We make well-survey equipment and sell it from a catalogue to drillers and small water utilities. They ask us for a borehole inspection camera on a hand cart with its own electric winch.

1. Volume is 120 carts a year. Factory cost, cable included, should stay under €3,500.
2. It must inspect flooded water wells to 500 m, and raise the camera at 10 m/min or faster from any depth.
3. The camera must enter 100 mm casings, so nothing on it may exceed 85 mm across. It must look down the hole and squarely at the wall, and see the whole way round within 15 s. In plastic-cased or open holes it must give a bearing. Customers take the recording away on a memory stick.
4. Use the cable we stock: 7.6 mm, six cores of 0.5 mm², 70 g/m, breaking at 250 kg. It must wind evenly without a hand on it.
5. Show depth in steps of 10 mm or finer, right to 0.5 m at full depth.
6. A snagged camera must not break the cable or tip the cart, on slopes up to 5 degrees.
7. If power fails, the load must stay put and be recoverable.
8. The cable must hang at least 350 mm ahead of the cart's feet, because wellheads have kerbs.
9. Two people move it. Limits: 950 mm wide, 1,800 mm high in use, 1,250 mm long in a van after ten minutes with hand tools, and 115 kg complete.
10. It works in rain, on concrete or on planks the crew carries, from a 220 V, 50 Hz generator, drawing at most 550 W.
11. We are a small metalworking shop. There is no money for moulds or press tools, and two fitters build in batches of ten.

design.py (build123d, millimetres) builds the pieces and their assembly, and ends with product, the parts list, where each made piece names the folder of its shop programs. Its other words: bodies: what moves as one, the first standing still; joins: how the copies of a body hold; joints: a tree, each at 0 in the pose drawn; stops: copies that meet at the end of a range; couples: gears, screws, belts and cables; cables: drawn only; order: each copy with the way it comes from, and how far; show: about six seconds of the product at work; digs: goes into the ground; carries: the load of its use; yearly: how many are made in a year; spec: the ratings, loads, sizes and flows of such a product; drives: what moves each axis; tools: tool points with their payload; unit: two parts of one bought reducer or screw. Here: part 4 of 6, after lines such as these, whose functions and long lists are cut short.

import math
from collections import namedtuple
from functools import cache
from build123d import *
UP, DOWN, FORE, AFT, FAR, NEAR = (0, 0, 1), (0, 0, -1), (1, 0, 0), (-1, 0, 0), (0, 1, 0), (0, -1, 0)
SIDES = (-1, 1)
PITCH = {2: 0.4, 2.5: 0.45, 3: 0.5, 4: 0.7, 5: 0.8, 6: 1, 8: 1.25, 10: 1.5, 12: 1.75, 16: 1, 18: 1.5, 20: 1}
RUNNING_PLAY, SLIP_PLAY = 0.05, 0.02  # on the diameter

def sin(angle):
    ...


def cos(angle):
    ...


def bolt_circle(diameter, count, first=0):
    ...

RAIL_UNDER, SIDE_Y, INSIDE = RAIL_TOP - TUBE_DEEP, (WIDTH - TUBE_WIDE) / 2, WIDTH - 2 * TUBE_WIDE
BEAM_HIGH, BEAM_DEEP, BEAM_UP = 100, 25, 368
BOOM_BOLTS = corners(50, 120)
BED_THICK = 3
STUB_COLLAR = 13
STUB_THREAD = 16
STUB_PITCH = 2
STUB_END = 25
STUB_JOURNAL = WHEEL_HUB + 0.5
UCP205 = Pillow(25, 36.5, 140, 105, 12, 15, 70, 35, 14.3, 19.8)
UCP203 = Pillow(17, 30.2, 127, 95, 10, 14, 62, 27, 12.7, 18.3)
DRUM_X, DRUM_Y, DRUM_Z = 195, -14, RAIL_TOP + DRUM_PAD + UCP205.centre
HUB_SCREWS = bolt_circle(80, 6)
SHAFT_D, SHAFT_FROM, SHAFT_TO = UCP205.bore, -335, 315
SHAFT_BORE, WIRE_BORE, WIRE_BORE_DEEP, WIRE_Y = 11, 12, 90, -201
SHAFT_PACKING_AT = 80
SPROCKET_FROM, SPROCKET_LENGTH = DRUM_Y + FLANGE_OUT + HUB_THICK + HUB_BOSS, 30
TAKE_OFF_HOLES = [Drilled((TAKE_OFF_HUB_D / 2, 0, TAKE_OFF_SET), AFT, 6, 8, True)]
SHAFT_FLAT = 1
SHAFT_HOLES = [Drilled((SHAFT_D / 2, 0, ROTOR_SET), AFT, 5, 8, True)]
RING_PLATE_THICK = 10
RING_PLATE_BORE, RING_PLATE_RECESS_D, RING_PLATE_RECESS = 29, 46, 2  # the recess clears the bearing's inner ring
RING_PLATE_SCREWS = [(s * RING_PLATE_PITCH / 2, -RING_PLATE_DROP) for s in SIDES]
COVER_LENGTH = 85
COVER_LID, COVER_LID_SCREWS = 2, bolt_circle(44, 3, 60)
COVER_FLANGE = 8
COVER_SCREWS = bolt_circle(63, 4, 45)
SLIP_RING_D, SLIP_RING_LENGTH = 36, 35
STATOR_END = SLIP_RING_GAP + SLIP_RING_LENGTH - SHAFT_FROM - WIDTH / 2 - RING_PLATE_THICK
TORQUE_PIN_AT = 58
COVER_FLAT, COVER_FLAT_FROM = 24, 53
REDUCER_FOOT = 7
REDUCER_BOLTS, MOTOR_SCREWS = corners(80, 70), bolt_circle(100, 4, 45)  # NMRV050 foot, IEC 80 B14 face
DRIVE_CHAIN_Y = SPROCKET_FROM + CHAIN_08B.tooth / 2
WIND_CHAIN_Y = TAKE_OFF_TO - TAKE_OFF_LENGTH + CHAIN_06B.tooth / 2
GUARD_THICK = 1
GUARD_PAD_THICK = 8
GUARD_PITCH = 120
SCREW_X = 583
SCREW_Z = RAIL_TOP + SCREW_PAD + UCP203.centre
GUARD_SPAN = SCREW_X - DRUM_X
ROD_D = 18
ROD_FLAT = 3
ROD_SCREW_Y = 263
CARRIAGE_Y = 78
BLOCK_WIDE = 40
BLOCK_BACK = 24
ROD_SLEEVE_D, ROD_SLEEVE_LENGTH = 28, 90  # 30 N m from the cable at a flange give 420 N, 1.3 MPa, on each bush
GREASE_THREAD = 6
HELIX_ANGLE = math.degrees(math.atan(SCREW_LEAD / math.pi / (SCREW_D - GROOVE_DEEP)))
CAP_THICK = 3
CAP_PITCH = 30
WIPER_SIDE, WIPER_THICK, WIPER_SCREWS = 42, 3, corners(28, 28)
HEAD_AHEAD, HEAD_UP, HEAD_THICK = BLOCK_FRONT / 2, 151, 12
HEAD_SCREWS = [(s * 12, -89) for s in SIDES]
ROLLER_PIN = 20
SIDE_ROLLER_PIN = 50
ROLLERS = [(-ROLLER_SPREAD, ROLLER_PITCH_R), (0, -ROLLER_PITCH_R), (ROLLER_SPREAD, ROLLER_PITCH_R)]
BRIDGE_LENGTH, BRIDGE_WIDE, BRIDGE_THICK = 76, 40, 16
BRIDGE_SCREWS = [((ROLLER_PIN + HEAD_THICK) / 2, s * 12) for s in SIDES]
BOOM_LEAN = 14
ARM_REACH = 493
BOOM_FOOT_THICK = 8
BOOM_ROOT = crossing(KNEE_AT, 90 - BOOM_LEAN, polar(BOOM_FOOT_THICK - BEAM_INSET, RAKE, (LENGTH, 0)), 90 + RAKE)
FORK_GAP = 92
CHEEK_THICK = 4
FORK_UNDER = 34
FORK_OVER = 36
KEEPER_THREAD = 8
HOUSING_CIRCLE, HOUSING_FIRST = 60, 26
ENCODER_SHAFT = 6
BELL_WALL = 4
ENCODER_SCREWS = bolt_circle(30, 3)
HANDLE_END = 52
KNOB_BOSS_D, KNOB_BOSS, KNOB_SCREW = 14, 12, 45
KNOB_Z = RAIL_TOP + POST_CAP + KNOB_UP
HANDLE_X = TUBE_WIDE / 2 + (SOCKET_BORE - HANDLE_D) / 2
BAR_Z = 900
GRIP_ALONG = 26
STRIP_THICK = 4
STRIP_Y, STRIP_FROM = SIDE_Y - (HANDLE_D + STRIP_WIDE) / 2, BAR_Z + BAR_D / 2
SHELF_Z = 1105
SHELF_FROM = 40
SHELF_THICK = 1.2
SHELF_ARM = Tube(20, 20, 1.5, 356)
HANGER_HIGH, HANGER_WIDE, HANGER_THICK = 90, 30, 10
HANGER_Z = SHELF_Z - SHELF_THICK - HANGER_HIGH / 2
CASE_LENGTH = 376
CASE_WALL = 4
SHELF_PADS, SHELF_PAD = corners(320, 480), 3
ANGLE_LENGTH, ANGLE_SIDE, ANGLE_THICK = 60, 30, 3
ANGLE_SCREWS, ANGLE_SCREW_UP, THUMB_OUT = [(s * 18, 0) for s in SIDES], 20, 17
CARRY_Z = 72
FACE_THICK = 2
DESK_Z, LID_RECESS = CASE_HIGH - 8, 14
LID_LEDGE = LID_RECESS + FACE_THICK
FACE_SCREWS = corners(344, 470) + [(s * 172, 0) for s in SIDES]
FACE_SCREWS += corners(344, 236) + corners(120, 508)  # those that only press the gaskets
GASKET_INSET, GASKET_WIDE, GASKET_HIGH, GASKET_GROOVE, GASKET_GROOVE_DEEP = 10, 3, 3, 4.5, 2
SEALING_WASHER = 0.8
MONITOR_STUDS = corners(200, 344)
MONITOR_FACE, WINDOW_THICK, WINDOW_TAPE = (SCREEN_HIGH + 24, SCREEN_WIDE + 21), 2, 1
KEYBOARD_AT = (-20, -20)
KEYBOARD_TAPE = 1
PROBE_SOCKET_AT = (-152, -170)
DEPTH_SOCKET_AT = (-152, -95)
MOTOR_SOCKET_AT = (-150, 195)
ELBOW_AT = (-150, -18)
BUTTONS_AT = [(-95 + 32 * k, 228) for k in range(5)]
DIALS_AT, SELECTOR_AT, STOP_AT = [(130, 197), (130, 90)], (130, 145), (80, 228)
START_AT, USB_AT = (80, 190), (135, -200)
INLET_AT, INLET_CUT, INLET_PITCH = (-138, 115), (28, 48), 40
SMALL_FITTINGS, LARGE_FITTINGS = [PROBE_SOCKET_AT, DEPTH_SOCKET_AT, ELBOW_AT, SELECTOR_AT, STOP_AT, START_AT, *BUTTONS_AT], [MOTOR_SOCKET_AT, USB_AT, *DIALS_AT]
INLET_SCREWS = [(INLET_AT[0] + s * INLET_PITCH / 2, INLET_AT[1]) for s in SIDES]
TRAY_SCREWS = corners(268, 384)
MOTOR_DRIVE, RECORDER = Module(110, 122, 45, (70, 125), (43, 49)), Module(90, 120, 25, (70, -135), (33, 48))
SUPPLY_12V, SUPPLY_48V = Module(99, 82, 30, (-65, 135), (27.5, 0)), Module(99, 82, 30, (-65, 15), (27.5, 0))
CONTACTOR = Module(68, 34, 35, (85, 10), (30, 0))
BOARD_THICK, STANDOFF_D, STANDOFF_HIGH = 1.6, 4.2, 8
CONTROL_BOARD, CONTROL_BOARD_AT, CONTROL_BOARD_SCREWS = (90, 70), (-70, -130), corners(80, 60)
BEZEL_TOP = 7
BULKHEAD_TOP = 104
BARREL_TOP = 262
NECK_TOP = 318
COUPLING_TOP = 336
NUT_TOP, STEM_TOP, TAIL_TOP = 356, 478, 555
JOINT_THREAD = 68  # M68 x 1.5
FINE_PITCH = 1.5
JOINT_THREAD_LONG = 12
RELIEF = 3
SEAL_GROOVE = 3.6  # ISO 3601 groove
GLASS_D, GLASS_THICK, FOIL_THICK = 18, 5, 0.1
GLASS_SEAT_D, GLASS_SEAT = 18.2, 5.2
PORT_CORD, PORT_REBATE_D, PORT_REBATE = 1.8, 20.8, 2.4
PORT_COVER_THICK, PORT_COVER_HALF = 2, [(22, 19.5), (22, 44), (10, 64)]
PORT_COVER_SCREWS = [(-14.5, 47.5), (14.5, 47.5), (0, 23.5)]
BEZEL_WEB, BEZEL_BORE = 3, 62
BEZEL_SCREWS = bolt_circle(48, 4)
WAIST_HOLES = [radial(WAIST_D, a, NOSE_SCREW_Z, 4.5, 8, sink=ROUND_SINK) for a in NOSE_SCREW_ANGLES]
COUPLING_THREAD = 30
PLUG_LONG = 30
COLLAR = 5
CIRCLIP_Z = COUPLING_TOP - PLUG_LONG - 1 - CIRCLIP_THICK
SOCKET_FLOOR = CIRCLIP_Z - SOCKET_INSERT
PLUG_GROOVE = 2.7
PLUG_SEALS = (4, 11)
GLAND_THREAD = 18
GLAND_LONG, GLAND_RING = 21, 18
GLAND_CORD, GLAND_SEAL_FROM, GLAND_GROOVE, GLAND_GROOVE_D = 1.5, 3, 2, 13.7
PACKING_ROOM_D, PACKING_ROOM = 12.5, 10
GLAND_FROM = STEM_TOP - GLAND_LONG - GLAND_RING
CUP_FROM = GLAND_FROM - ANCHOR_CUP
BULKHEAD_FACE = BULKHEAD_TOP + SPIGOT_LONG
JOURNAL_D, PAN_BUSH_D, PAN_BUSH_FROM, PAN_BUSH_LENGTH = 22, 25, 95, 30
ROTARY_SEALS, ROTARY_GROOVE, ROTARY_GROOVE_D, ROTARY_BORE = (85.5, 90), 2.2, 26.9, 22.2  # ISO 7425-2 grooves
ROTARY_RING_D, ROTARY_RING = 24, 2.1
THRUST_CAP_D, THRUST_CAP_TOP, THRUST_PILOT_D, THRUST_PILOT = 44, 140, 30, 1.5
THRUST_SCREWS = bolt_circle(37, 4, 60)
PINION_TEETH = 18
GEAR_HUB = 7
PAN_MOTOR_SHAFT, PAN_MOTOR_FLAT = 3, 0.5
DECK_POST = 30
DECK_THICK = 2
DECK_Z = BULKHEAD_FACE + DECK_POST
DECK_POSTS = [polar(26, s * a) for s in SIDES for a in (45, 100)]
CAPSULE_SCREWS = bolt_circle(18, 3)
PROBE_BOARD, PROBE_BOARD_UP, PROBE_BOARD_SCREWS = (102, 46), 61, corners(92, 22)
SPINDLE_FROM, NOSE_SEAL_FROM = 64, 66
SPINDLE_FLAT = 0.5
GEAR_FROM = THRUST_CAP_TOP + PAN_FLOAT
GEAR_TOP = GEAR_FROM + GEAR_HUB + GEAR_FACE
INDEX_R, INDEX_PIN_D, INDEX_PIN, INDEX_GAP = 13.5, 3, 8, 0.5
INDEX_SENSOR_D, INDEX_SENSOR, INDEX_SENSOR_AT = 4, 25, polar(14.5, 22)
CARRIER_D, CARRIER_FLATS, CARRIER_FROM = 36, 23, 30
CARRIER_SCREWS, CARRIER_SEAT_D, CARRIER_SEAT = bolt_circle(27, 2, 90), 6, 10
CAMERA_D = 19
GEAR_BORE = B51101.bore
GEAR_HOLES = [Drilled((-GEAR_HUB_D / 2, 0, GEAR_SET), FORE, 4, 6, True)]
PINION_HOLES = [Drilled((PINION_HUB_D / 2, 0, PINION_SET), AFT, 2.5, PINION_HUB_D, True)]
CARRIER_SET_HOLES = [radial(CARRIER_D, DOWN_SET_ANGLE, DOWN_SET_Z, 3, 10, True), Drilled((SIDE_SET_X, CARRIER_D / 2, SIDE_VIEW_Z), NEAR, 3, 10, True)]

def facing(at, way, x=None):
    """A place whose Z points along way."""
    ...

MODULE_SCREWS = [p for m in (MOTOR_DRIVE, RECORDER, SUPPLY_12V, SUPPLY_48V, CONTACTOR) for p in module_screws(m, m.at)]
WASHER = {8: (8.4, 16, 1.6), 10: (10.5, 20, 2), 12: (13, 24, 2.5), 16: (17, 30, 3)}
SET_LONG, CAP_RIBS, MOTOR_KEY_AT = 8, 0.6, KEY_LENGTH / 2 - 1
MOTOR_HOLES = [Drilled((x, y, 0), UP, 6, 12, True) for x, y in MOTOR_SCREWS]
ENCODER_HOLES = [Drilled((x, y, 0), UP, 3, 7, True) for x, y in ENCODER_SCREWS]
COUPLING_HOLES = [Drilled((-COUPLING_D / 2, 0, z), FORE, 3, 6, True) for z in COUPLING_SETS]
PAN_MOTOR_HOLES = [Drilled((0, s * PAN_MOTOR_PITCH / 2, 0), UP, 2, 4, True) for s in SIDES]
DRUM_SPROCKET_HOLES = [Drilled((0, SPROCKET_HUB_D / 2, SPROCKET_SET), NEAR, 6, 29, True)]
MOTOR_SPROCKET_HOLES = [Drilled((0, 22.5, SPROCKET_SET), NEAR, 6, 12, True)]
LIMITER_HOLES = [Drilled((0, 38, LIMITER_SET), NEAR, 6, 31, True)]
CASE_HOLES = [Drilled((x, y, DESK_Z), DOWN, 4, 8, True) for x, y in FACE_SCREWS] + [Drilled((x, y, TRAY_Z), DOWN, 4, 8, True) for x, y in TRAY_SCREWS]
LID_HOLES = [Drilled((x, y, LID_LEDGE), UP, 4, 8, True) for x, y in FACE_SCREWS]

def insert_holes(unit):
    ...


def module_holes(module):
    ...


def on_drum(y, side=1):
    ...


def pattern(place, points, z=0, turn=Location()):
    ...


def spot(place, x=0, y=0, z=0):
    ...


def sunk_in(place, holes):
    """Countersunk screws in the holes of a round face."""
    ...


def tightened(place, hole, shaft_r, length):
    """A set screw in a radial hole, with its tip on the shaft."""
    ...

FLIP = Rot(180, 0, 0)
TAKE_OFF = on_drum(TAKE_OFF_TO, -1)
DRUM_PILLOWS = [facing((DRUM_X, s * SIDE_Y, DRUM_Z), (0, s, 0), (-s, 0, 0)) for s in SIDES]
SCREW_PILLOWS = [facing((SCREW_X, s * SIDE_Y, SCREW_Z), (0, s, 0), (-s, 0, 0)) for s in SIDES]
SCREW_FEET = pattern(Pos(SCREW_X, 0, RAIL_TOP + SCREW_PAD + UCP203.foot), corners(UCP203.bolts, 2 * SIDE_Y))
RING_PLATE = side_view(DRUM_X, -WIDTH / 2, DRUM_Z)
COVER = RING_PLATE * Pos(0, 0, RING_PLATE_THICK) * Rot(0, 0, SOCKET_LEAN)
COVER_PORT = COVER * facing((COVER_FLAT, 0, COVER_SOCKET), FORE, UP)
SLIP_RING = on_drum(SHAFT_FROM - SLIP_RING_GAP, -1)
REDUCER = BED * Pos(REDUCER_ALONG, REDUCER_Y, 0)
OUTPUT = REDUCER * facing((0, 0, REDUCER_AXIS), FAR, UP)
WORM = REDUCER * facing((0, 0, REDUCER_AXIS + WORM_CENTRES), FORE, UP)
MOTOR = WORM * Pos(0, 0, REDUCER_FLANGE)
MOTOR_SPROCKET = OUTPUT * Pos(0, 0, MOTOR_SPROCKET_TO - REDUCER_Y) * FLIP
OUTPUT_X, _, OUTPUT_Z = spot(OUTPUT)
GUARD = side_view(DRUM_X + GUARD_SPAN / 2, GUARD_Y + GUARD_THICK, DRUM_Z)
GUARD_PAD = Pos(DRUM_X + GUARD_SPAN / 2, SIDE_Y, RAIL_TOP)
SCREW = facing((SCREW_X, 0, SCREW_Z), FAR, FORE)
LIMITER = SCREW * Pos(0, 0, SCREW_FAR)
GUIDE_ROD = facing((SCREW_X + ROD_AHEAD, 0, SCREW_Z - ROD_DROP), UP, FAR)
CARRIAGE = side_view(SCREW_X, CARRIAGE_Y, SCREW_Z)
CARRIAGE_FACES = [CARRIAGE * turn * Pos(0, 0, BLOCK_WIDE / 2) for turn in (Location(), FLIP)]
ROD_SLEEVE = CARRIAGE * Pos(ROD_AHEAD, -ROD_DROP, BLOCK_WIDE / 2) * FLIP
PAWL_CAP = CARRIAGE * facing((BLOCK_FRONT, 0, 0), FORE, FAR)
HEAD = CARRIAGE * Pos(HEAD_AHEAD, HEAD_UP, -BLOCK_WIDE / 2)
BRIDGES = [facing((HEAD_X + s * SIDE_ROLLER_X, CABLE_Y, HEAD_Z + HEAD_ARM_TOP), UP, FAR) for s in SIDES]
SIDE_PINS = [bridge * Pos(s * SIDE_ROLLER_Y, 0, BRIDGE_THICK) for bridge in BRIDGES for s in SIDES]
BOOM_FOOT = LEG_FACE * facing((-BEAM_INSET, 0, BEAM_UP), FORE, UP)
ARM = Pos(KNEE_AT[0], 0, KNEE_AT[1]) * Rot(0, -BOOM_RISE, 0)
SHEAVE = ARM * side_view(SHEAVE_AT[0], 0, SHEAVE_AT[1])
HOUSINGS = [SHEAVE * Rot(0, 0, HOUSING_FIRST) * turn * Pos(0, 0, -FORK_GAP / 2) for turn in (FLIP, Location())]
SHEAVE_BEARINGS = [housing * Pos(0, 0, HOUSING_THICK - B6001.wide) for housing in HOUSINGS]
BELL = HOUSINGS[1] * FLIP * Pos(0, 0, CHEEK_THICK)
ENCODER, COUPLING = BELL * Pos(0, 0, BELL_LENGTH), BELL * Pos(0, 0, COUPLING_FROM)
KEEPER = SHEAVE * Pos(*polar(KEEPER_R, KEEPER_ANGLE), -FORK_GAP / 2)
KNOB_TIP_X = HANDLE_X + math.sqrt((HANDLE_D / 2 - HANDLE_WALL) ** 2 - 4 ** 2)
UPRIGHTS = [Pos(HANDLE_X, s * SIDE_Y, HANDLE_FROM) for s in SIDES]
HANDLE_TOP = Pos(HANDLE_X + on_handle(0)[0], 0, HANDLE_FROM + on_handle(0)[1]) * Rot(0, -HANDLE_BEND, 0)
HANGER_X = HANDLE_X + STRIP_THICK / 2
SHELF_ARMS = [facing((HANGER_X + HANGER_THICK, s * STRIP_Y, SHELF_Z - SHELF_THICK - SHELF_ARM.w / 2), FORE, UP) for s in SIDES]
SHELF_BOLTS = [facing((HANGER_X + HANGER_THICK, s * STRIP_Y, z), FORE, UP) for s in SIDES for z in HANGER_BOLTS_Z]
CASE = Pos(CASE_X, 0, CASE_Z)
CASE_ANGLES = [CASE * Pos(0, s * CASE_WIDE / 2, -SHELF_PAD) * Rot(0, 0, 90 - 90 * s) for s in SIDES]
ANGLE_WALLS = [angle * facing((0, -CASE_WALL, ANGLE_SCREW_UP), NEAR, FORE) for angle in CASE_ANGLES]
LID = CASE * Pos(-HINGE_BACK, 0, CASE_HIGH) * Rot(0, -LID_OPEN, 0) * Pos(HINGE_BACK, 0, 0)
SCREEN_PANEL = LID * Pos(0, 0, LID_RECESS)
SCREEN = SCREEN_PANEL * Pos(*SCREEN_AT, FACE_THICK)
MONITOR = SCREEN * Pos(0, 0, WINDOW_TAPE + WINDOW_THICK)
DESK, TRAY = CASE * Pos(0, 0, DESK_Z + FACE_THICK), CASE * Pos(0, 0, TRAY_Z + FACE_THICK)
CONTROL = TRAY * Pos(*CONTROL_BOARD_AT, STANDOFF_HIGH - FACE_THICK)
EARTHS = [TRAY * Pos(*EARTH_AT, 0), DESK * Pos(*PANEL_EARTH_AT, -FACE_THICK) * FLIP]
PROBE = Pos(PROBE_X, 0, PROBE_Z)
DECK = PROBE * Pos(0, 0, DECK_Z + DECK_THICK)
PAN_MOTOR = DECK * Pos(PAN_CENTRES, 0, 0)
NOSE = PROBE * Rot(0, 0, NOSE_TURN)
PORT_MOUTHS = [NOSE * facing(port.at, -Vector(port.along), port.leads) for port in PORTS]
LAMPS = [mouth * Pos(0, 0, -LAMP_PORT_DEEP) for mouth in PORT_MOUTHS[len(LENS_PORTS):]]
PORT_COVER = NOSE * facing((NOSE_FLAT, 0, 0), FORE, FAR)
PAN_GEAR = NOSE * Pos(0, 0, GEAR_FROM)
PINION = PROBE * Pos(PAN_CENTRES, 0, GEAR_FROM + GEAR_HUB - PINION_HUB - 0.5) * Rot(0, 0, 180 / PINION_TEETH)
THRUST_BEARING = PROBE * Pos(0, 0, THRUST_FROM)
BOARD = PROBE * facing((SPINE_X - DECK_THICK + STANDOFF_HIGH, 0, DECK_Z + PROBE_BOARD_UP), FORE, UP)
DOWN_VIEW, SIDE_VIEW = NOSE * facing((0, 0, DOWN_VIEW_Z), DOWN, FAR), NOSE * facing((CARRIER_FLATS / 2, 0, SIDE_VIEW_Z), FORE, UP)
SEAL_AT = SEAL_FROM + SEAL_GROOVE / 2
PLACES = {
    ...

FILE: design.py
    "Sprocket set screw": [tightened(on_drum(SPROCKET_FROM), DRUM_SPROCKET_HOLES[0], SHAFT_D / 2, SET_LONG),
                           tightened(TAKE_OFF, TAKE_OFF_HOLES[0], SHAFT_D / 2 - SHAFT_FLAT, SET_LONG),
                           tightened(MOTOR_SPROCKET, MOTOR_SPROCKET_HOLES[0], SHAFT_D / 2, SET_LONG),
                           tightened(LIMITER, LIMITER_HOLES[0], (UCP203.bore - SLIP_PLAY) / 2 - SHAFT_FLAT, SET_LONG)],
    "Insert set screw": [tightened(p, insert_holes(unit)[0], unit.bore / 2, SET_LONG) for unit, pair in ((UCP205, DRUM_PILLOWS), (UCP203, SCREW_PILLOWS)) for p in pair],
    "Slip ring plate": [RING_PLATE],
    "Lip seal": [RING_PLATE * Pos(0, 0, RING_PLATE_RECESS)],
    "Shaft packing": [on_drum(SHAFT_FROM + SHAFT_PACKING_AT)],
    "Plate screw": pattern(RING_PLATE, RING_PLATE_SCREWS, RING_PLATE_THICK),
    "Slip ring cover": [COVER],
    "Cover screw": pattern(COVER, COVER_SCREWS, COVER_FLANGE),
    "Slip ring stator": [COVER * Pos(0, 0, STATOR_END - SLIP_RING_LENGTH)],
    "Slip ring rotor": [SLIP_RING],
    "Slip ring set screw": [tightened(on_drum(SHAFT_FROM), SHAFT_HOLES[0], WIRE_BORE / 2, 6)],
    "Torque pin": [COVER * facing((COVER_FLAT, 0, TORQUE_PIN_AT), FORE)],
    "Slip ring lid": [COVER * Pos(0, 0, COVER_LENGTH)],
    "Slip ring lid screw": pattern(COVER, COVER_LID_SCREWS, COVER_LENGTH + COVER_LID),
    "Dust cap": [Pos(DRUM_X, spot(COVER_PORT)[1], DRUM_Z - 100)],
    "Reducer case": [REDUCER],
    "Reducer worm": [WORM],
    "Reducer output": [OUTPUT],
    "Reducer washer": pattern(REDUCER, REDUCER_BOLTS, -BED_THICK, FLIP),
    "Reducer bolt": pattern(REDUCER, REDUCER_BOLTS, -BED_THICK - WASHER[8][2], FLIP),
    "Reducer nut": pattern(REDUCER, REDUCER_BOLTS, REDUCER_FOOT),
    "Winch motor": [MOTOR],
    "Winch motor rotor": [MOTOR],
    "Motor bolt": pattern(MOTOR, MOTOR_SCREWS, -10, FLIP),
    "Drive chain": [facing((OUTPUT_X, DRIVE_CHAIN_Y, OUTPUT_Z), FAR, (DRUM_X - OUTPUT_X, 0, DRUM_Z - OUTPUT_Z))],
    "Level wind chain": [facing((DRUM_X, WIND_CHAIN_Y, DRUM_Z), FAR, (GUARD_SPAN, 0, SCREW_Z - DRUM_Z))],
    "Guard plate": [GUARD],
    "Guard band": [GUARD],
    "Guard screw": pattern(GUARD_PAD, [(s * GUARD_PITCH / 2, 0) for s in SIDES], GUARD_PAD_THICK + GUARD_THICK),
    "Diamond screw": [SCREW],
    "Screw pillow block": SCREW_PILLOWS,
    "Screw bearing insert": SCREW_PILLOWS,
    "Screw bearing washer": SCREW_FEET,
    "Screw bearing bolt": [foot * Pos(0, 0, WASHER[10][2]) for foot in SCREW_FEET],
    "Screw sprocket": [LIMITER],
    "Limiter ring": [LIMITER],
    "Guide rod": [GUIDE_ROD],
    "Rod screw": pattern(GUIDE_ROD, [(s * ROD_SCREW_Y, 0) for s in SIDES], ROD_FLAT - ROD_D / 2, FLIP),
    "Carriage block": [CARRIAGE],
    "Screw bush": [face * FLIP for face in CARRIAGE_FACES],
    "Rod sleeve": [ROD_SLEEVE],
    "Rod bush": [ROD_SLEEVE, ROD_SLEEVE * Pos(0, 0, ROD_SLEEVE_LENGTH) * FLIP],
    "Grease nipple": [CARRIAGE * facing((-BLOCK_BACK, 0, 0), AFT)],
    "Pawl": [facing((SCREW_X, CARRIAGE_Y, SCREW_Z), FORE, (0, sin(HELIX_ANGLE), -cos(HELIX_ANGLE)))],
    "Pawl cap": [PAWL_CAP],
    "Wiper plate": CARRIAGE_FACES,
    "Wiper screw": [p for face in CARRIAGE_FACES for p in pattern(face, WIPER_SCREWS, WIPER_THICK)],
    "Pawl cap screw": pattern(PAWL_CAP, [(s * CAP_PITCH / 2, 0) for s in SIDES], CAP_THICK),
    "Roller plate": [HEAD * Pos(0, 0, -HEAD_THICK)],
    "Roller plate bolt": pattern(HEAD, HEAD_SCREWS, BLOCK_WIDE),
    "Roller bridge": BRIDGES,
    "Bridge screw": [p for bridge in BRIDGES for p in pattern(bridge, BRIDGE_SCREWS, BRIDGE_THICK)],
    "Guide roller": pattern(HEAD, ROLLERS, ROLLER_PIN / 2),
    "Guide roller screw": pattern(HEAD, ROLLERS),
    "Side roller": [pin * Pos(0, 0, SIDE_ROLLER_PIN / 2) for pin in SIDE_PINS],
    "Side roller screw": SIDE_PINS,
    "Boom foot": [BOOM_FOOT],
    "Boom washer": pattern(BOOM_FOOT, BOOM_BOLTS, BOOM_FOOT_THICK) + pattern(BOOM_FOOT, BOOM_BOLTS, -BEAM_DEEP, FLIP),
    "Boom bolt": pattern(BOOM_FOOT, BOOM_BOLTS, BOOM_FOOT_THICK + WASHER[10][2]),
    "Boom nut": pattern(BOOM_FOOT, BOOM_BOLTS, -BEAM_DEEP - WASHER[10][2], FLIP),
    "Boom post": [Pos(BOOM_ROOT[0], 0, BOOM_ROOT[1]) * Rot(0, BOOM_LEAN, 180)],
    "Boom arm": [ARM * facing((0, 0, 0), FORE, UP)],
    "Fork web": [ARM * facing((ARM_REACH, 0, (FORK_OVER - FORK_UNDER) / 2), FORE, UP)],
    "Near cheek": [SHEAVE * Pos(0, 0, FORK_GAP / 2)],
    "Far cheek": [SHEAVE * Pos(0, 0, -FORK_GAP / 2 - CHEEK_THICK)],
    "Sheave": [SHEAVE * FLIP],
    "Sheave shaft": [SHEAVE * FLIP],
    "Sheave key": [SHEAVE * FLIP],
    "Bearing housing": HOUSINGS,
    "Sheave bearing outer": SHEAVE_BEARINGS,
    "Sheave bearing inner": SHEAVE_BEARINGS,
    "Housing screw": pattern(HOUSINGS[0], bolt_circle(HOUSING_CIRCLE, 3), -CHEEK_THICK, FLIP),
    "Bell screw": pattern(BELL, bolt_circle(HOUSING_CIRCLE, 3), BELL_WALL),
    "Encoder bell": [BELL],
    "Depth encoder": [ENCODER],
    "Encoder shaft": [ENCODER],
    "Encoder screw": pattern(ENCODER, ENCODER_SCREWS, -BELL_WALL, FLIP),
    "Encoder coupling": [COUPLING],
    "Coupling set screw": [tightened(COUPLING, hole, ENCODER_SHAFT / 2, 4) for hole in COUPLING_HOLES],
    "Keeper pin": [KEEPER],
    "Keeper knob": [KEEPER * FLIP * Pos(0, 0, CHEEK_THICK)],
    "Upright": UPRIGHTS,
    "Crossbar": [place * Rot(0, 0, 90) for place in (Pos(HANDLE_X, 0, BAR_Z), HANDLE_TOP * Pos(0, 0, GRIP_ALONG))],
    "Tube cap": [HANDLE_TOP * Pos(0, s * SIDE_Y, HANDLE_END) for s in SIDES],
    "Star knob": [facing((KNOB_TIP_X, s * SIDE_Y, KNOB_Z), AFT) for s in SIDES],
    "Shelf strip": [facing((HANGER_X - STRIP_THICK, s * STRIP_Y, STRIP_FROM), FORE, UP) for s in SIDES],
    "Shelf hanger": [facing((HANGER_X, s * STRIP_Y, HANGER_Z), FORE, UP) for s in SIDES],
    "Shelf arm": SHELF_ARMS,
    "Arm cap": [arm * Pos(0, 0, SHELF_ARM.length) for arm in SHELF_ARMS],
    "Shelf": [Pos(SHELF_FROM, 0, SHELF_Z)],
    "Shelf pad": pattern(CASE, SHELF_PADS, -SHELF_PAD, FLIP),
    "Case nut": [angle * Pos(0, THUMB_OUT, -SHELF_THICK) * FLIP for angle in CASE_ANGLES],
    "Case angle": CASE_ANGLES,
    "Angle washer": [p for wall in ANGLE_WALLS for p in pattern(wall, ANGLE_SCREWS)],
    "Angle screw, thread lock": [p for wall in ANGLE_WALLS for p in pattern(wall, ANGLE_SCREWS, SEALING_WASHER)],
    "Angle nut": [p for wall in ANGLE_WALLS for p in pattern(wall, ANGLE_SCREWS, -CASE_WALL - ANGLE_THICK, FLIP)],
    "Thumb screw": [angle * Pos(0, THUMB_OUT, ANGLE_THICK) for angle in CASE_ANGLES],
    "Shelf bolt": SHELF_BOLTS,
    "Shelf nut": [bolt * Pos(0, 0, -HANGER_THICK - STRIP_THICK) * FLIP for bolt in SHELF_BOLTS],
    "Case": [CASE],
    "Case lid": [LID],
    "Handle grip": [CASE * Pos(CASE_LENGTH / 2, 0, CARRY_Z)],
    "Control panel": [DESK * Pos(0, 0, -FACE_THICK)],
    "Panel gasket": [CASE * Pos(0, 0, DESK_Z - GASKET_GROOVE_DEEP), LID * Pos(0, 0, LID_LEDGE + GASKET_GROOVE_DEEP) * FLIP],
    "Screen panel": [SCREEN_PANEL],
    "Panel washer": pattern(DESK, FACE_SCREWS),
    "Panel screw": pattern(DESK, FACE_SCREWS, SEALING_WASHER),
    "Lid washer": pattern(SCREEN_PANEL, FACE_SCREWS, 0, FLIP),
    "Lid screw": pattern(SCREEN_PANEL, FACE_SCREWS, -SEALING_WASHER, FLIP),
    "Window tape": [SCREEN],
    "Screen window": [SCREEN * Pos(0, 0, WINDOW_TAPE)],
    "Monitor": [MONITOR],
    "Monitor stud": pattern(SCREEN, MONITOR_STUDS, -FACE_THICK),
    "Monitor spacer": pattern(SCREEN, MONITOR_STUDS),
    "Monitor nut": pattern(MONITOR, MONITOR_STUDS, 2),
    "Keyboard tape": pattern(DESK, [KEYBOARD_AT]),
    "Keyboard": pattern(DESK, [KEYBOARD_AT], KEYBOARD_TAPE),
    "Signal socket": [DESK * Pos(*PROBE_SOCKET_AT), COVER_PORT],
    "Depth socket": pattern(DESK, [DEPTH_SOCKET_AT]),
    "Motor socket": pattern(DESK, [MOTOR_SOCKET_AT]),
    "USB socket": pattern(DESK, [USB_AT]),
    "Signal plug": [DESK * Pos(*PROBE_SOCKET_AT), COVER_PORT],
    "Depth plug": pattern(DESK, [DEPTH_SOCKET_AT]),
    "Motor plug": pattern(DESK, [MOTOR_SOCKET_AT]),
    "Monitor connector": pattern(DESK, [ELBOW_AT]),
    "Push button": pattern(DESK, BUTTONS_AT),
    "Direction switch": pattern(DESK, [SELECTOR_AT]),
    "Stop button": pattern(DESK, [STOP_AT]),
    "Start button": pattern(DESK, [START_AT]),
    "Dial": pattern(DESK, DIALS_AT),
    "Small panel nut": pattern(DESK, SMALL_FITTINGS, -FACE_THICK, FLIP),
    "Large panel nut": pattern(DESK, LARGE_FITTINGS, -FACE_THICK, FLIP),
    "Mains inlet": pattern(DESK, [INLET_AT]),
    "Inlet screw": pattern(DESK, INLET_SCREWS, 3),
    "Inlet nut": pattern(DESK, INLET_SCREWS, -FACE_THICK, FLIP),
    "Earth screw": [earth * Pos(0, 0, -FACE_THICK) * FLIP for earth in EARTHS],
    "Earth nut": EARTHS,
    "Electronics tray": [TRAY * Pos(0, 0, -FACE_THICK)],
    "Tray screw": pattern(TRAY, TRAY_SCREWS),
    "Motor controller": pattern(TRAY, [MOTOR_DRIVE.at]),
    "Video recorder": pattern(TRAY, [RECORDER.at]),
    "Case supply": pattern(TRAY, [SUPPLY_12V.at]),
    "Probe supply": pattern(TRAY, [SUPPLY_48V.at]),
    "Contactor": pattern(TRAY, [CONTACTOR.at]),
    "Module screw, thread lock": pattern(TRAY, MODULE_SCREWS, -FACE_THICK, FLIP),
    "Control board": [CONTROL],
    "Control standoff": pattern(CONTROL, CONTROL_BOARD_SCREWS, -STANDOFF_HIGH),
    "Control board screw": pattern(CONTROL, CONTROL_BOARD_SCREWS, BOARD_THICK),
    "Bezel": [NOSE],
    "Bezel screw": pattern(NOSE, BEZEL_SCREWS, BEZEL_TOP - BEZEL_WEB, FLIP),
    "Port glass": [mouth * Pos(0, 0, FOIL_THICK - GLASS_SEAT) for mouth in PORT_MOUTHS],
    "Seat foil": [mouth * Pos(0, 0, -GLASS_SEAT) for mouth in PORT_MOUTHS],
    "Glass seal": [mouth * Pos(0, 0, -PORT_REBATE / 2) for mouth in PORT_MOUTHS],
    "Nose": [NOSE],
    "Nose seal": [NOSE * Pos(0, 0, NOSE_SEAL_FROM + SEAL_GROOVE / 2)],
    "Nose screw": sunk_in(NOSE, WAIST_HOLES),
    "Port cover": [PORT_COVER],
    "Port cover screw": pattern(PORT_COVER, PORT_COVER_SCREWS, PORT_COVER_THICK),
    "Bulkhead": [PROBE],
    "Barrel": [PROBE],
    "Probe cap": [PROBE],
    "Shell seal": [PROBE * Pos(0, 0, z) for z in (BULKHEAD_TOP + SEAL_AT, BARREL_TOP - SEAL_AT)],
    "Probe socket": [PROBE * Pos(0, 0, SOCKET_FLOOR)],
    "Socket circlip": [PROBE * Pos(0, 0, CIRCLIP_Z)],
    "Probe plug": [PROBE * Pos(0, 0, COUPLING_TOP - PLUG_LONG)],
    "Cable head": [PROBE],
    "Cable head key": [PROBE],
    "Plug seal": [PROBE * Pos(0, 0, z + PLUG_GROOVE / 2) for z in (*[COUPLING_TOP - PLUG_LONG + at for at in PLUG_SEALS], SOCKET_FLOOR + PLUG_SEALS[0])],
    "Coupling nut": [PROBE],
    "Cable packing": [PROBE * Pos(0, 0, GLAND_FROM + GLAND_RING - PACKING_ROOM)],
    "Gland ring": [PROBE * Pos(0, 0, GLAND_FROM)],
    "Gland seal": [PROBE * Pos(0, 0, GLAND_FROM + GLAND_SEAL_FROM + GLAND_GROOVE / 2)],
    "Anchor cone": [PROBE * Pos(0, 0, CUP_FROM)],
    "Anchor cup": [PROBE * Pos(0, 0, CUP_FROM)],
    "Cable tail": [PROBE],
    "Rotary seal ring": [PROBE * Pos(0, 0, z + (ROTARY_GROOVE - ROTARY_RING) / 2) for z in ROTARY_SEALS],
    "Rotary seal": [PROBE * Pos(0, 0, z + ROTARY_GROOVE / 2) for z in ROTARY_SEALS],
    "Pan bush": [PROBE * Pos(0, 0, PAN_BUSH_FROM)],
    "Thrust bearing lower": [THRUST_BEARING],
    "Thrust bearing upper": [THRUST_BEARING],
    "Thrust cap": [PROBE],
    "Thrust cap screw": pattern(PROBE, THRUST_SCREWS, THRUST_CAP_TOP),
    "Pan spindle": [NOSE],
    "Spindle clip": [NOSE * Pos(0, 0, GEAR_TOP)],
    "Index pin": [PAN_GEAR * Pos(INDEX_R, 0, GEAR_HUB)],
    "Index sensor": [PROBE * Pos(*INDEX_SENSOR_AT, GEAR_FROM + GEAR_HUB + INDEX_PIN + INDEX_GAP)],
    "Pan gear": [PAN_GEAR],
    "Gear set screw": [tightened(PAN_GEAR, GEAR_HOLES[0], GEAR_BORE / 2 - SPINDLE_FLAT, 5)],
    "Pan pinion": [PINION],
    "Pinion set screw": [tightened(PINION, PINION_HOLES[0], PAN_MOTOR_SHAFT / 2 - PAN_MOTOR_FLAT, 3)],
    "Pan motor": [PAN_MOTOR],
    "Pan motor shaft": [PAN_MOTOR * Rot(0, 0, 180 / PINION_TEETH)],
    "Pan motor screw": pattern(PAN_MOTOR, [hole.at[:2] for hole in PAN_MOTOR_HOLES], -DECK_THICK, FLIP),
    "Deck post": pattern(PROBE, DECK_POSTS, BULKHEAD_FACE),
    "Probe chassis": [PROBE * Pos(0, 0, DECK_Z)],
    "Deck screw": pattern(DECK, DECK_POSTS),
    "Head slip ring stator": [DECK],
    "Head slip ring rotor": [DECK],
    "Capsule screw": pattern(DECK, CAPSULE_SCREWS, 2),
    "Probe standoff": pattern(BOARD, PROBE_BOARD_SCREWS, -STANDOFF_HIGH),
    "Probe board": [BOARD],
    "Probe board screw": pattern(BOARD, PROBE_BOARD_SCREWS, BOARD_THICK),
    "Camera carrier": [NOSE],
    "Carrier screw": pattern(NOSE, CARRIER_SCREWS, CARRIER_FROM + CARRIER_SEAT, FLIP),
    "Camera": [DOWN_VIEW, SIDE_VIEW],

    "Camera set screw": [NOSE * facing(hole.at, -Vector(hole.along)) * Pos(0, 0, (CAMERA_D - RUNNING_PLAY - CARRIER_D) / 2 + 6) for hole in CARRIER_SET_HOLES],
    "Lamp board": LAMPS,
}


# ================================================================ parts list
STEEL = "mild steel S235"
SHEET = "steel DC01"
STAINLESS = "stainless steel 304"
ALUMINIUM = "aluminium 6061-T6"
PANEL_ALLOY = "aluminium 5052-H32"
ACETAL = "acetal (POM)"
ACRYLIC = "acrylic"
BLUE = "#12398a paint"
RED = "#c8081e paint"
BLACK = "black plastic"
BRIGHT = "stainless steel"
ZINC = "zinc steel"
ANODISED = "black anodised"
WHEEL = "pneumatic wheel 3.50-6 with ball bearings, bore 20, 150 kg"
DRUM_BEARING, SCREW_BEARING = "pillow block ball bearing UCP205, sealed, self-aligning", "stainless pillow block ball bearing UCP203, sealed, self-aligning"
WORM_REDUCER = "worm reducer NMRV050, 50:1, self-locking, 80 B14 input, second worm end with hexagon 10, output shaft 25"
WINCH_MOTOR = "permanent-magnet DC motor 180 V 400 W, 1800 rpm, suppressed, with spring-applied brake 4 N m and hand release"
TORQUE_LIMITER = "friction torque limiter with sprocket 06B-1, 42 teeth, bore 17, set to 8 N m"
DRUM_RING, CAPSULE_RING = "shaft-end slip ring 36 mm with torque fork, six ways, 2 A", "capsule slip ring 12.5 mm, ten ways, 1 A"
DEPTH_ENCODER = "incremental encoder 38 mm, 500 pulses, 12 V, open collector, IP65"
PAN_GEARMOTOR = "planetary DC gear motor 16 mm, 12 V 3 W, 400:1, 15 rpm, 0.5 N m, ball bearings for 80 N, suppressed, with open-collector Hall encoder"
THRUST_BALLS = "thrust ball bearing 51101, 12 x 26 x 9"
HARD_CASE = "hard instrument case 540 x 376 x 155 with drained panel frames and brass inserts"


def made(material, finish, *threads):
    return {"material": material, "finish": finish, **({"threads": threads} if threads else {})}


def bought(name, finish, material, grams, *threads):
    return {"bought": name, "grams": grams, **made(material, finish, *threads)}


def standard(name):
    return {"bought": name}


def stainless(name):
    return {"bought": name, "finish": BRIGHT, "material": STAINLESS}


def male(d, pitch, start, end):
    return {"male": True, "d": d, "pitch": pitch, "from": [0, 0, start], "to": [0, 0, end]}


def female(d, pitch, start, end):
    return {**male(d, pitch, start, end), "male": False}


def spigot_thread(shoulder, way):
    return male(JOINT_THREAD, FINE_PITCH, shoulder + way * RELIEF, shoulder + way * JOINT_THREAD_LONG)


def socket_thread(mouth, way):
    return female(JOINT_THREAD, FINE_PITCH, mouth, mouth + way * (JOINT_THREAD_LONG + 1 - RELIEF))


def tapped(holes):
    return [{"male": False, "d": h.d, "pitch": PITCH[h.d], "from": h.at, "to": list(Vector(h.at) + Vector(h.along) * h.depth)} for h in holes]


PACKING = bought("gland packing 7 x 12.8 x 7, 80 Shore A", "black rubber", "rubber NBR", 0.8)
PIECES = {
    "Top rail": made(STEEL, BLUE),
    "Leg": made(STEEL, BLUE),
    "Bottom rail": made(STEEL, BLUE),
    "Rear post": made(STEEL, BLUE),
    "Post cap": made(STEEL, BLUE),
    "Cross member": made(STEEL, BLUE),
    "Front beam": made(STEEL, BLUE),
    "Beam sleeve": made(STEEL, BLUE),
    "Foot": made(STEEL, BLUE),
    "Side panel": made(SHEET, BLUE),
    "Motor bed": made(STEEL, BLUE),
    "Probe cup": made(STEEL, BLUE),
    "Cup floor": made(STEEL, BLUE),
    "Axle lug": made(STEEL, BLUE),
    "Axle tube": made(STEEL, BLUE),
    "Stub axle": made(STEEL, "steel", male(STUB_THREAD, STUB_PITCH, STUB_COLLAR + STUB_JOURNAL + RELIEF, STUB_COLLAR + STUB_JOURNAL + STUB_END)),
    "Drum pad": made(STEEL, BLUE),
    "Screw pad": made(STEEL, BLUE),
    "Guard pad": made(STEEL, BLUE),
    "Rod lug": made(STEEL, BLUE),
    "Handle socket": made(STAINLESS, BRIGHT),
    "Knob boss": made(STAINLESS, BRIGHT, female(8, PITCH[8], KNOB_BOSS, 0)),
    "Lead clip": bought("P-clip for a 7 mm cable, weatherproof", BLACK, "PA6", 1),
    "Clip screw": standard("TAPPING 4.2x9.5"),
    "Lead strap": bought("releasable cable clip for a 32 tube and a 7 mm cable, weatherproof", BLACK, "PA6", 2),
    "Frame earth bolt": stainless("ISO4017 M6x20"),
    "Frame earth washer": bought("toothed washer DIN 6798 A 6.4", BRIGHT, "stainless steel", 0.3),
    "Frame earth nut": stainless("ISO4032 M6"),
    "Frame earth lug": bought("crimp ring terminal M6 for 4 mm2", "nickel", "copper", 2),
    "Tyre": bought(WHEEL, "black rubber", "rubber", 1200),
    "Wheel rim": bought(WHEEL, RED, "steel", 650),
    "Wheel hub": bought(WHEEL, ZINC, "steel", 350),
    "Wheel washer": standard("ISO7089 M16"),
    "Wheel nut": standard("ISO7040 M16"),
    "Drum flange": made(ALUMINIUM, RED),
    "Anchor flange": made(ALUMINIUM, RED),
    "Drum core": made(ALUMINIUM, RED),
    "Drum stay": made(ALUMINIUM, "aluminium"),
    "Stay screw": {**stainless("ISO7380 M8x25"), "finish": RED},
    "Core screw": stainless("ISO10642 M4x16"),
    "Drum prop": made(ALUMINIUM, "aluminium"),
    "Flange nut": standard("CLINCH M6"),
    "Drum hub": made(STEEL, RED),
    "Hub screw": stainless("ISO7380 M6x20"),
    "Drum shaft": made("steel C45", ZINC),
    "Key": bought("parallel key DIN 6885 A 8 x 7 x 28", "steel", "steel", 12),
    "Long key": bought("parallel key DIN 6885 A 8 x 7 x 56", "steel", "steel", 24),
    "Cable anchor": made(ALUMINIUM, "aluminium"),
    "Anchor screw, thread lock": stainless("ISO10642 M6x20"),
    "Grommet": bought("sealing grommet for a 14 hole and a 5 mm cable, IP67", "black rubber", "rubber EPDM", 1),
    "Cable coil": bought("camera cable 7.6 mm, six cores of 0.5 mm2, aramid braid, 250 kg, 506 m", BLACK, "PP", 35420),
    "Drum pillow block": bought(DRUM_BEARING, BLUE, "cast iron", 600),
    "Drum bearing insert": bought(DRUM_BEARING, "steel", "steel", 200, *tapped(insert_holes(UCP205))),
    "Drum bearing washer": standard("ISO7089 M12"),
    "Drum bearing bolt": standard("ISO4017 M12x35"),
    "Drum sprocket": bought("sprocket 08B-1, 30 teeth, bore 25 with keyway", "blackened steel", "steel", 1380, *tapped(DRUM_SPROCKET_HOLES)),
    "Take off sprocket": made("steel C45", ZINC),
    "Motor sprocket": bought("sprocket 08B-1, 15 teeth, bore 25 with keyway", "blackened steel", "steel", 290, *tapped(MOTOR_SPROCKET_HOLES)),
    "Hub set screw": standard("ISO4026 M6x8"),
    "Sprocket set screw": standard("ISO4026 M6x8"),
    "Insert set screw": standard("ISO4026 M6x8"),
    "Slip ring plate": made(ALUMINIUM, BLUE),
    "Lip seal": bought("radial shaft seal 25 x 35 x 5 with stainless spring", "black rubber", "rubber NBR", 4),
    "Shaft packing": PACKING,
    "Plate screw": stainless("ISO7380 M6x20"),
    "Slip ring cover": made(ALUMINIUM, "aluminium"),
    "Cover screw": stainless("ISO7380 M4x16"),
    "Slip ring stator": bought(DRUM_RING, "aluminium", "aluminium", 90),
    "Slip ring rotor": bought(DRUM_RING, "steel", "steel", 40),
    "Slip ring set screw": standard("ISO4026 M5x6"),
    "Torque pin": stainless("ISO7380 M5x20"),
    "Slip ring lid": made(PANEL_ALLOY, "aluminium"),
    "Slip ring lid screw": stainless("ISO7045 M3x8"),
    "Dust cap": bought("dust cap on a chain for an M16 socket", "nickel", "zinc", 8),
    "Reducer case": bought(WORM_REDUCER, "#1f5c9c paint", "aluminium", 2200),
    "Reducer worm": bought(WORM_REDUCER, "steel", "steel", 350),
    "Reducer output": bought(WORM_REDUCER, "steel", "steel", 1300),
    "Reducer washer": standard("ISO7089 M8"),
    "Reducer bolt": standard("ISO4017 M8x25"),
    "Reducer nut": standard("ISO7040 M8"),
    "Winch motor": bought(WINCH_MOTOR, "aluminium", "aluminium", 4000, *tapped(MOTOR_HOLES)),
    "Winch motor rotor": bought(WINCH_MOTOR, "steel", "steel", 2000),
    "Motor bolt": standard("ISO4017 M6x20"),
    "Drive chain": bought("roller chain 08B-1, 106 links", "blackened steel", "steel", 930),
    "Level wind chain": bought("roller chain 06B-1, 110 links", "blackened steel", "steel", 430),
    "Guard plate": made(SHEET, BLUE),
    "Guard band": made(SHEET, BLUE),
    "Guard screw": stainless("ISO7380 M6x8"),
    "Diamond screw": made("steel C45", "nickel"),
    "Screw pillow block": bought(SCREW_BEARING, BRIGHT, "stainless steel", 450),
    "Screw bearing insert": bought(SCREW_BEARING, "steel", "stainless steel", 150, *tapped(insert_holes(UCP203))),
    "Screw bearing washer": standard("ISO7089 M10"),
    "Screw bearing bolt": standard("ISO4017 M10x30"),
    "Screw sprocket": bought(TORQUE_LIMITER, "steel", "steel", 1000, *tapped(LIMITER_HOLES)),
    "Limiter ring": bought(TORQUE_LIMITER, RED, "aluminium", 70),
    "Guide rod": made(STAINLESS, BRIGHT),
    "Rod screw": stainless("ISO4762 M6x18"),
    "Carriage block": made(ALUMINIUM, ANODISED),
    "Screw bush": bought("sintered bronze bush 22 x 28 x 10", "bronze", "sintered bronze", 16),
    "Rod sleeve": made(ALUMINIUM, ANODISED),
    "Rod bush": bought("sintered bronze bush 18 x 22 x 18", "bronze", "sintered bronze", 15),
    "Grease nipple": bought("grease nipple DIN 71412 A M6", BRIGHT, "stainless steel", 3, male(GREASE_THREAD, 1, 0, -5)),
    "Pawl": made("phosphor bronze", "bronze"),
    "Pawl cap": made(STEEL, "black paint"),
    "Wiper plate": made(ACETAL, BLACK),
    "Wiper screw": stainless("ISO7380 M4x10"),
    "Pawl cap screw": stainless("ISO7380 M4x10"),
    "Roller plate": made(ALUMINIUM, ANODISED),
    "Roller plate bolt": standard("ISO4017 M8x50"),
    "Roller bridge": made(ALUMINIUM, ANODISED),
    "Bridge screw": stainless("ISO10642 M5x25"),
    "Guide roller": made(ACETAL, BLACK),
    "Guide roller screw": bought("shoulder screw ISO 7379 10 x 20, M8, thread lock", BRIGHT, "stainless steel", 27, male(8, 1.25, 0, -13)),
    "Side roller": made(ACETAL, BLACK),
    "Side roller screw": bought("shoulder screw ISO 7379 12 x 50, M10, thread lock", BRIGHT, "stainless steel", 70, male(10, 1.5, 0, -16)),
    "Boom foot": made(STEEL, BLUE),
    "Boom washer": standard("ISO7089 M10"),
    "Boom bolt": standard("ISO4017 M10x50"),
    "Boom nut": standard("ISO7040 M10"),
    "Boom post": made(STEEL, BLUE),
    "Boom arm": made(STEEL, BLUE),
    "Fork web": made(STEEL, BLUE),
    "Near cheek": made(STEEL, BLUE),
    "Far cheek": made(STEEL, BLUE),
    "Sheave": made(ACETAL, "white plastic"),
    "Sheave shaft": made(STAINLESS, BRIGHT),
    "Sheave key": bought("stainless parallel key DIN 6885 A 5 x 5 x 25", BRIGHT, "stainless steel", 5),
    "Bearing housing": made(ALUMINIUM, "aluminium"),
    "Sheave bearing outer": standard("BEARING 6001"),
    "Sheave bearing inner": standard("BEARING 6001"),
    "Housing screw": stainless("ISO7380 M5x12"),
    "Bell screw": stainless("ISO7380 M5x16"),
    "Encoder bell": made(ALUMINIUM, "aluminium"),
    "Depth encoder": bought(DEPTH_ENCODER, "aluminium", "aluminium", 85, *tapped(ENCODER_HOLES)),
    "Encoder shaft": bought(DEPTH_ENCODER, BRIGHT, "stainless steel", 15),
    "Encoder screw": stainless("ISO4762 M3x10"),
    "Encoder coupling": bought("beam coupling 6 x 6, 16 x 25", "aluminium", "aluminium", 8, *tapped(COUPLING_HOLES)),
    "Coupling set screw": standard("ISO4026 M3x4"),
    "Keeper pin": bought("shoulder screw ISO 7379 10 x 100, M8", BRIGHT, "stainless steel", 76, male(KEEPER_THREAD, 1.25, 0, -13)),
    "Keeper knob": bought("knurled knob 30, M8 brass bush", BLACK, "PA6", 14, female(KEEPER_THREAD, 1.25, 0, 16)),
    "Upright": made(STAINLESS, BRIGHT),
    "Crossbar": made(STAINLESS, BRIGHT),
    "Tube cap": bought("ribbed tube insert 32", "grey plastic", "TPE", 6),
    "Star knob": bought("star knob screw DIN 6336 40, M8 x 45", BLACK, "steel", 40, male(8, 1.25, KNOB_SCREW, 0)),
    "Shelf strip": made(STAINLESS, BRIGHT),
    "Shelf hanger": made(STAINLESS, BRIGHT),
    "Shelf arm": made(STAINLESS, BRIGHT),
    "Arm cap": bought("ribbed tube insert 20 x 20", "grey plastic", "TPE", 3),
    "Shelf": made(STAINLESS, BRIGHT),
    "Shelf pad": standard("FOOT 20x3"),
    "Case nut": stainless("ISO4032 M6"),
    "Case angle": made(STAINLESS, BRIGHT),
    "Angle washer": standard("NYLON M4"),
    "Angle screw, thread lock": stainless("ISO7380 M4x12"),
    "Angle nut": standard("ISO4032 M4"),
    "Thumb screw": bought("knurled thumb screw M6 x 12", BRIGHT, "stainless steel", 27, male(6, 1, 0, -12)),
    "Shelf bolt": stainless("ISO7380 M8x25"),
    "Shelf nut": standard("ISO7040 M8"),
    "Case": bought(HARD_CASE, BLACK, "PP", 1830, *tapped(CASE_HOLES)),
    "Case lid": bought(HARD_CASE, BLACK, "PP", 1100, *tapped(LID_HOLES)),
    "Handle grip": bought(HARD_CASE, "grey plastic", "TPE", 30),
    "Control panel": made(PANEL_ALLOY, "#eef0f6 paint"),
    "Panel gasket": bought("closed-cell EPDM sponge cord 3 x 3, joined to a ring", "black rubber", "EPDM foam", 5),
    "Screen panel": made(PANEL_ALLOY, "#9a9ca3 paint"),
    "Panel washer": standard("NYLON M4"),
    "Panel screw": stainless("ISO7380 M4x10"),
    "Lid washer": standard("NYLON M4"),
    "Lid screw": stainless("ISO7380 M4x10"),
    "Window tape": bought("double-sided acrylic foam tape, 1 mm", BLACK, "foam", 8),
    "Screen window": made(ACRYLIC, "clear"),
    "Monitor": bought("open-frame LCD monitor 15 inch, 1024 x 768, 12 V 12 W", "#3d5560 plastic", "steel", 1200),
    "Monitor stud": standard("STUD M3x12"),
    "Monitor spacer": bought("spacer 3.2 x 6 x 3", "nickel", "brass", 0.5),
    "Monitor nut": standard("ISO4032 M3"),
    "Keyboard tape": bought("double-sided acrylic foam tape, 1 mm", "grey plastic", "foam", 20),
    "Keyboard": bought("USB membrane keyboard, 5 V 0.1 W", "white plastic", "ABS", 200),
    "Signal socket": bought("sealed panel socket M16, six poles, keyed, 5 A, IP67", "nickel", "zinc", 10, male(16, 1, 0, -12)),
    "Depth socket": bought("sealed panel socket M16, four poles, keyed, 5 A, IP67", "nickel", "zinc", 10, male(16, 1, 0, -12)),
    "Motor socket": bought("sealed panel socket M20, five female poles, 250 V 10 A, IP67", "nickel", "zinc", 16, male(20, 1, 0, -12)),
    "USB socket": bought("USB-A panel socket M20 with screw cap, 5 V, IP67", "light grey plastic", "PA6", 12, male(20, 1, 0, -22)),
    "Signal plug": bought("sealed cable plug M16, six poles, keyed, 5 A, IP67", "nickel", "zinc", 18),
    "Depth plug": bought("sealed cable plug M16, four poles, keyed, 5 A, IP67", "nickel", "zinc", 18),
    "Motor plug": bought("sealed cable plug M20, five male poles, 250 V 10 A, IP67", "nickel", "zinc", 28),
    "Monitor connector": bought("right-angle panel connector, video and 12 V, IP67", "#e6dcd0 plastic", "PA6", 20, male(16, 1, 0, -12)),
    "Push button": bought("push button 16 mm, momentary, 24 V 2 A, IP65", BRIGHT, "stainless steel", 14, male(16, 1, 0, -26)),
    "Direction switch": bought("selector switch 16 mm, up - off - down, two poles, 24 V 2 A, IP65", "light grey plastic", "PA6", 12, male(16, 1, 0, -26)),
    "Stop button": bought("emergency stop switch 16 mm, latching, two NC contacts, 250 V 5 A, IP65", "red plastic", "PA6", 18, male(16, 1, 0, -26)),
    "Start button": bought("push button 16 mm, momentary, 250 V 5 A, IP65", "light grey plastic", "PA6", 10, male(16, 1, 0, -26)),
    "Dial": bought("panel potentiometer 10k with knob, IP65", BLACK, "PA6", 25, male(20, 1, 0, -22)),
    "Small panel nut": bought("panel nut M16 x 1", "nickel", "brass", 3, female(16, 1, 0, 3)),
    "Large panel nut": bought("panel nut M20 x 1", "nickel", "brass", 4, female(20, 1, 0, 3)),
    "Mains inlet": bought("sealed IEC C14 mains inlet with switch and 5 A fuse, 250 V, IP65 with its locking cord", BLACK, "PA6 V0", 35),
    "Inlet screw": standard("ISO7045 M3x10"),
    "Inlet nut": standard("ISO10511 M3"),
    "Earth screw": stainless("ISO7380 M4x10"),
    "Earth nut": standard("ISO4032 M4"),
    "Electronics tray": made(PANEL_ALLOY, "aluminium"),
    "Tray screw": stainless("ISO7380 M4x8"),
    "Motor controller": bought("four-quadrant DC drive, 220 V in, 180 V 5 A out, current limit, isolated run and limit inputs, brake output",
                               "aluminium", "aluminium", 450, *tapped(module_holes(MOTOR_DRIVE))),
    "Video recorder": bought("video recorder module with equalised balanced input, text overlay and USB, 12 V 5 W",
                             "dark grey paint", "aluminium", 200, *tapped(module_holes(RECORDER))),
    "Case supply": bought("enclosed power supply LRS-50-12, 220 V in, 12 V 4.2 A", "aluminium", "aluminium", 250, *tapped(module_holes(SUPPLY_12V))),
    "Probe supply": bought("enclosed power supply LRS-35-48, 220 V in, 48 V 0.8 A", "aluminium", "aluminium", 230, *tapped(module_holes(SUPPLY_48V))),
    "Contactor": bought("enclosed contactor, 220 V coil, two NO contacts, 250 V 20 A", "dark grey plastic", "PA6 V0", 90, *tapped(module_holes(CONTACTOR))),
    "Module screw, thread lock": standard("ISO7045 M3x6"),
    "Control board": made("FR4", "green"),
    "Control standoff": standard("STANDOFF M3x8"),
    "Control board screw": standard("ISO7045 M3x6"),
    "Bezel": made(STAINLESS, BRIGHT),
    "Bezel screw": stainless("ISO7380 M4x8"),
    "Port glass": bought("toughened sight glass 18 x 5, lapped", "clear", "glass", 3),
    "Seat foil": bought("aluminium shim ring 14 x 18 x 0.1", "aluminium", "aluminium", 0.03),
    "Glass seal": standard("ORING 17.5x1.8"),
    "Nose": made(STAINLESS, BRIGHT),
    "Nose seal": standard("ORING 33.5x2.65"),
    "Nose screw": stainless("ISO10642 M4x12"),
    "Port cover": made(STAINLESS, BRIGHT),
    "Port cover screw": stainless("ISO7380 M3x6"),
    "Bulkhead": made(STAINLESS, BRIGHT, spigot_thread(BULKHEAD_TOP, 1)),
    "Barrel": made(STAINLESS, BRIGHT, socket_thread(BULKHEAD_TOP, 1), socket_thread(BARREL_TOP, -1)),
    "Probe cap": made(STAINLESS, BRIGHT, spigot_thread(BARREL_TOP, -1), male(COUPLING_THREAD, FINE_PITCH, NECK_TOP + RELIEF, COUPLING_TOP)),
    "Shell seal": standard("ORING 60x2.65"),
    "Probe socket": bought("six-pin glass-sealed feed-through 22, with a keyed lead plug 10", "brass", "brass", 18),
    "Socket circlip": bought("stainless circlip DIN 472 22 x 1", BRIGHT, "stainless steel", 1.1),
    "Probe plug": bought("six-way keyed connector insert 13", BLACK, "PBT", 4),
    "Cable head": made(STAINLESS, BRIGHT, female(GLAND_THREAD, FINE_PITCH, STEM_TOP, STEM_TOP - GLAND_LONG - RELIEF)),
    "Cable head key": bought("stainless parallel key DIN 6885 A 5 x 5 x 10", BRIGHT, "stainless steel", 1.8),
    "Plug seal": standard("ORING 19x2"),
    "Coupling nut": made(STAINLESS, BRIGHT, female(COUPLING_THREAD, FINE_PITCH, NECK_TOP + 2, COUPLING_TOP + COLLAR - RELIEF)),
    "Cable packing": PACKING,
    "Gland ring": made(STAINLESS, BRIGHT),
    "Gland seal": standard("ORING 13.5x1.5"),
    "Anchor cone": made(STAINLESS, BRIGHT),
    "Anchor cup": made(STAINLESS, BRIGHT),
    "Cable tail": made(STAINLESS, BRIGHT, male(GLAND_THREAD, FINE_PITCH, STEM_TOP - RELIEF, STEM_TOP - GLAND_LONG)),
    "Rotary seal ring": {**bought("slipper ring 22 x 24 x 2.1 of a rotary seal for 20 MPa", BLACK, "PTFE", 0.3), "flexible": True},
    "Rotary seal": standard("ORING 23.6x1.8"),
    "Pan bush": bought("PTFE-lined bronze bush 22 x 25 x 30", "bronze", "bronze", 27),
    "Thrust bearing lower": bought(THRUST_BALLS, "steel", "steel", 13),
    "Thrust bearing upper": bought(THRUST_BALLS, "steel", "steel", 9),
    "Thrust cap": made("stainless steel 303", BRIGHT),
    "Thrust cap screw": stainless("ISO4762 M4x20"),
    "Pan spindle": made(STAINLESS, BRIGHT),
    "Spindle clip": standard("DIN6799 10"),
    "Index pin": standard("ISO2338 3x8"),
    "Index sensor": bought("inductive proximity sensor 4 x 25, range 1.5, NPN, 12 V 0.1 W", BRIGHT, "stainless steel", 2),
    "Pan gear": made("brass C360", "brass"),
    "Gear set screw": standard("ISO4026 M4x5"),
    "Pan pinion": made("stainless steel 303", BRIGHT),
    "Pinion set screw": standard("ISO4026 M2.5x3"),
    "Pan motor": bought(PAN_GEARMOTOR, "steel", "steel", 60, *tapped(PAN_MOTOR_HOLES)),
    "Pan motor shaft": bought(PAN_GEARMOTOR, "steel", "steel", 1.9),
    "Pan motor screw": standard("ISO7045 M2x5"),
    "Deck post": bought("hexagon standoff M3 x 30, male and female", "nickel", "brass", 6.5, male(3, 0.5, 0, -6), female(3, 0.5, DECK_POST, DECK_POST - 7)),
    "Probe chassis": made(PANEL_ALLOY, "aluminium"),
    "Deck screw": standard("ISO7045 M3x6"),
    "Head slip ring stator": bought(CAPSULE_RING, BLACK, "PBT", 6),
    "Head slip ring rotor": bought(CAPSULE_RING, BLACK, "PBT", 3),
    "Capsule screw": standard("ISO7045 M2x4"),
    "Probe standoff": standard("STANDOFF M3x8"),
    "Probe board": made("FR4", "green"),
    "Probe board screw": standard("ISO7045 M3x6"),
    "Camera carrier": made(ALUMINIUM, ANODISED),
    "Carrier screw": stainless("ISO4762 M3x30"),
    "Camera": bought("bullet camera 19 mm, 850 TV lines, 65 degree lens, 0.1 lux, remote focus, balanced video, 12 V 1 W", BLACK, "aluminium", 16),
    "Camera set screw": standard("ISO4026 M3x6"),
    "Lamp board": made("FR4", "white"),
}


def placed(name, piece):
    return [place * piece for place in PLACES[name]]


def every(*names):
    """All copies of these pieces; a copy's own name stands for itself."""
    return [copy for name in names for copy in ([f"{name}-{k + 1}" for k in range(len(PLACES[name]))] if name in PLACES else [name])]


def place_of(copy):
    name, _, number = copy.rpartition("-")
    return PLACES[name][int(number) - 1]


# ================================================================ joins
def joined(how, *pairs):
    """Copy to copy in their order; a single copy is joined to all of the others."""
    lists = [(every(a), every(b)) for a, b in pairs]
    return [[a[k % len(a)], b[k % len(b)], how] for a, b in lists for k in range(max(len(a), len(b)))]


# MIG on the mild steel; TIG stitches on the panels and the guard; TIG on the stainless handle and shelf, with 309L filler where the sockets meet the chassis.
JOINS = joined("weld", ("Top rail", "Rear post"), ("Top rail", "Leg"), ("Bottom rail", "Rear post"), ("Bottom rail", "Leg"), ("Foot", "Leg"),
               ("Cross member", "Rear post"), ("Front beam", "Leg"), ("Beam sleeve", "Front beam"), ("Motor bed", "Bottom rail"),
               ("Side panel", "Top rail"), ("Side panel", "Bottom rail"), ("Side panel", "Leg"), ("Side panel", "Rear post"),
               ("Probe cup", "Leg-1"), ("Cup floor", "Probe cup"), ("Axle lug", "Bottom rail"), ("Axle tube", "Axle lug"), ("Stub axle", "Axle tube"),
               ("Drum pad", "Top rail"), ("Screw pad", "Top rail"), ("Rod lug", "Top rail"), ("Guard pad", "Top rail-2"), ("Post cap", "Rear post"),
               ("Handle socket", "Post cap"), ("Knob boss", "Handle socket"), ("Guard band", "Guard plate"), ("Boom post", "Boom foot"),
               ("Boom arm", "Boom post"), ("Fork web", "Boom arm"), ("Near cheek", "Fork web"), ("Far cheek", "Fork web"),
               ("Crossbar-1", "Upright"), ("Crossbar-2", "Upright"), ("Shelf strip", "Upright"), ("Shelf strip", "Crossbar-1"),
               ("Shelf arm", "Shelf hanger"), ("Shelf", "Shelf arm"), ("Case nut", "Shelf"))
JOINS += joined("press", *[(f"Flange nut-{k + 1}", ("Anchor flange", "Drum flange")[k // len(HUB_SCREWS)]) for k in range(2 * len(HUB_SCREWS))],
                ("Screw bush", "Carriage block"), ("Rod sleeve", "Carriage block"), ("Rod bush", "Rod sleeve"), ("Sheave shaft", "Sheave"),
                ("Sheave bearing outer", "Bearing housing"),
                ("Sheave bearing inner", "Sheave shaft"), ("Tube cap", "Upright"), ("Monitor stud", "Screen panel"), ("Control standoff", "Electronics tray"),
                ("Arm cap", "Shelf arm"), ("Probe standoff", "Probe chassis"), ("Pan bush", "Bulkhead"), ("Index pin", "Pan gear"),
                ("Lip seal", "Slip ring plate"), ("Shaft packing", "Drum shaft"))
# Tapes and pads are self-adhesive; the plug's insert and key, the anchor, the sensor and the lamps are set in epoxy, the slip ring's rotor in silicone.
JOINS += joined("glue", ("Keyboard", "Keyboard tape"), ("Keyboard tape", "Control panel"), ("Screen window", "Window tape"), ("Window tape", "Screen panel"),
                ("Probe plug", "Cable head"), ("Cable head key", "Cable head"), ("Index sensor", "Probe chassis"), ("Lamp board", "Nose"),
                ("Head slip ring rotor", "Pan spindle"), ("Anchor cone", "Anchor cup"), ("Shelf pad", "Shelf"))
JOINS += joined("snap", ("Socket circlip", "Probe cap"), ("Spindle clip", "Pan spindle"))
JOINS += joined("clamp", ("Lead strap", "Upright-1"))
JOINS += joined("linked", ("Cable coil", "Drum core"))
# Every set screw and every screw in a tapped hole of the drum, drive, carriage, boom and probe gets medium thread lock.
# The inlet's and the earth's screws in the control panel are set in sealant. Each fitting there has its own O-ring under its flange

# ================================================================ bodies and joints
ROLLER_COPIES = every("Guide roller", "Side roller")
PLUGS = {"probe lead plug": "Signal plug-1", "depth lead plug": "Depth plug-1", "motor lead plug": "Motor plug-1", "slip ring plug": "Signal plug-2"}
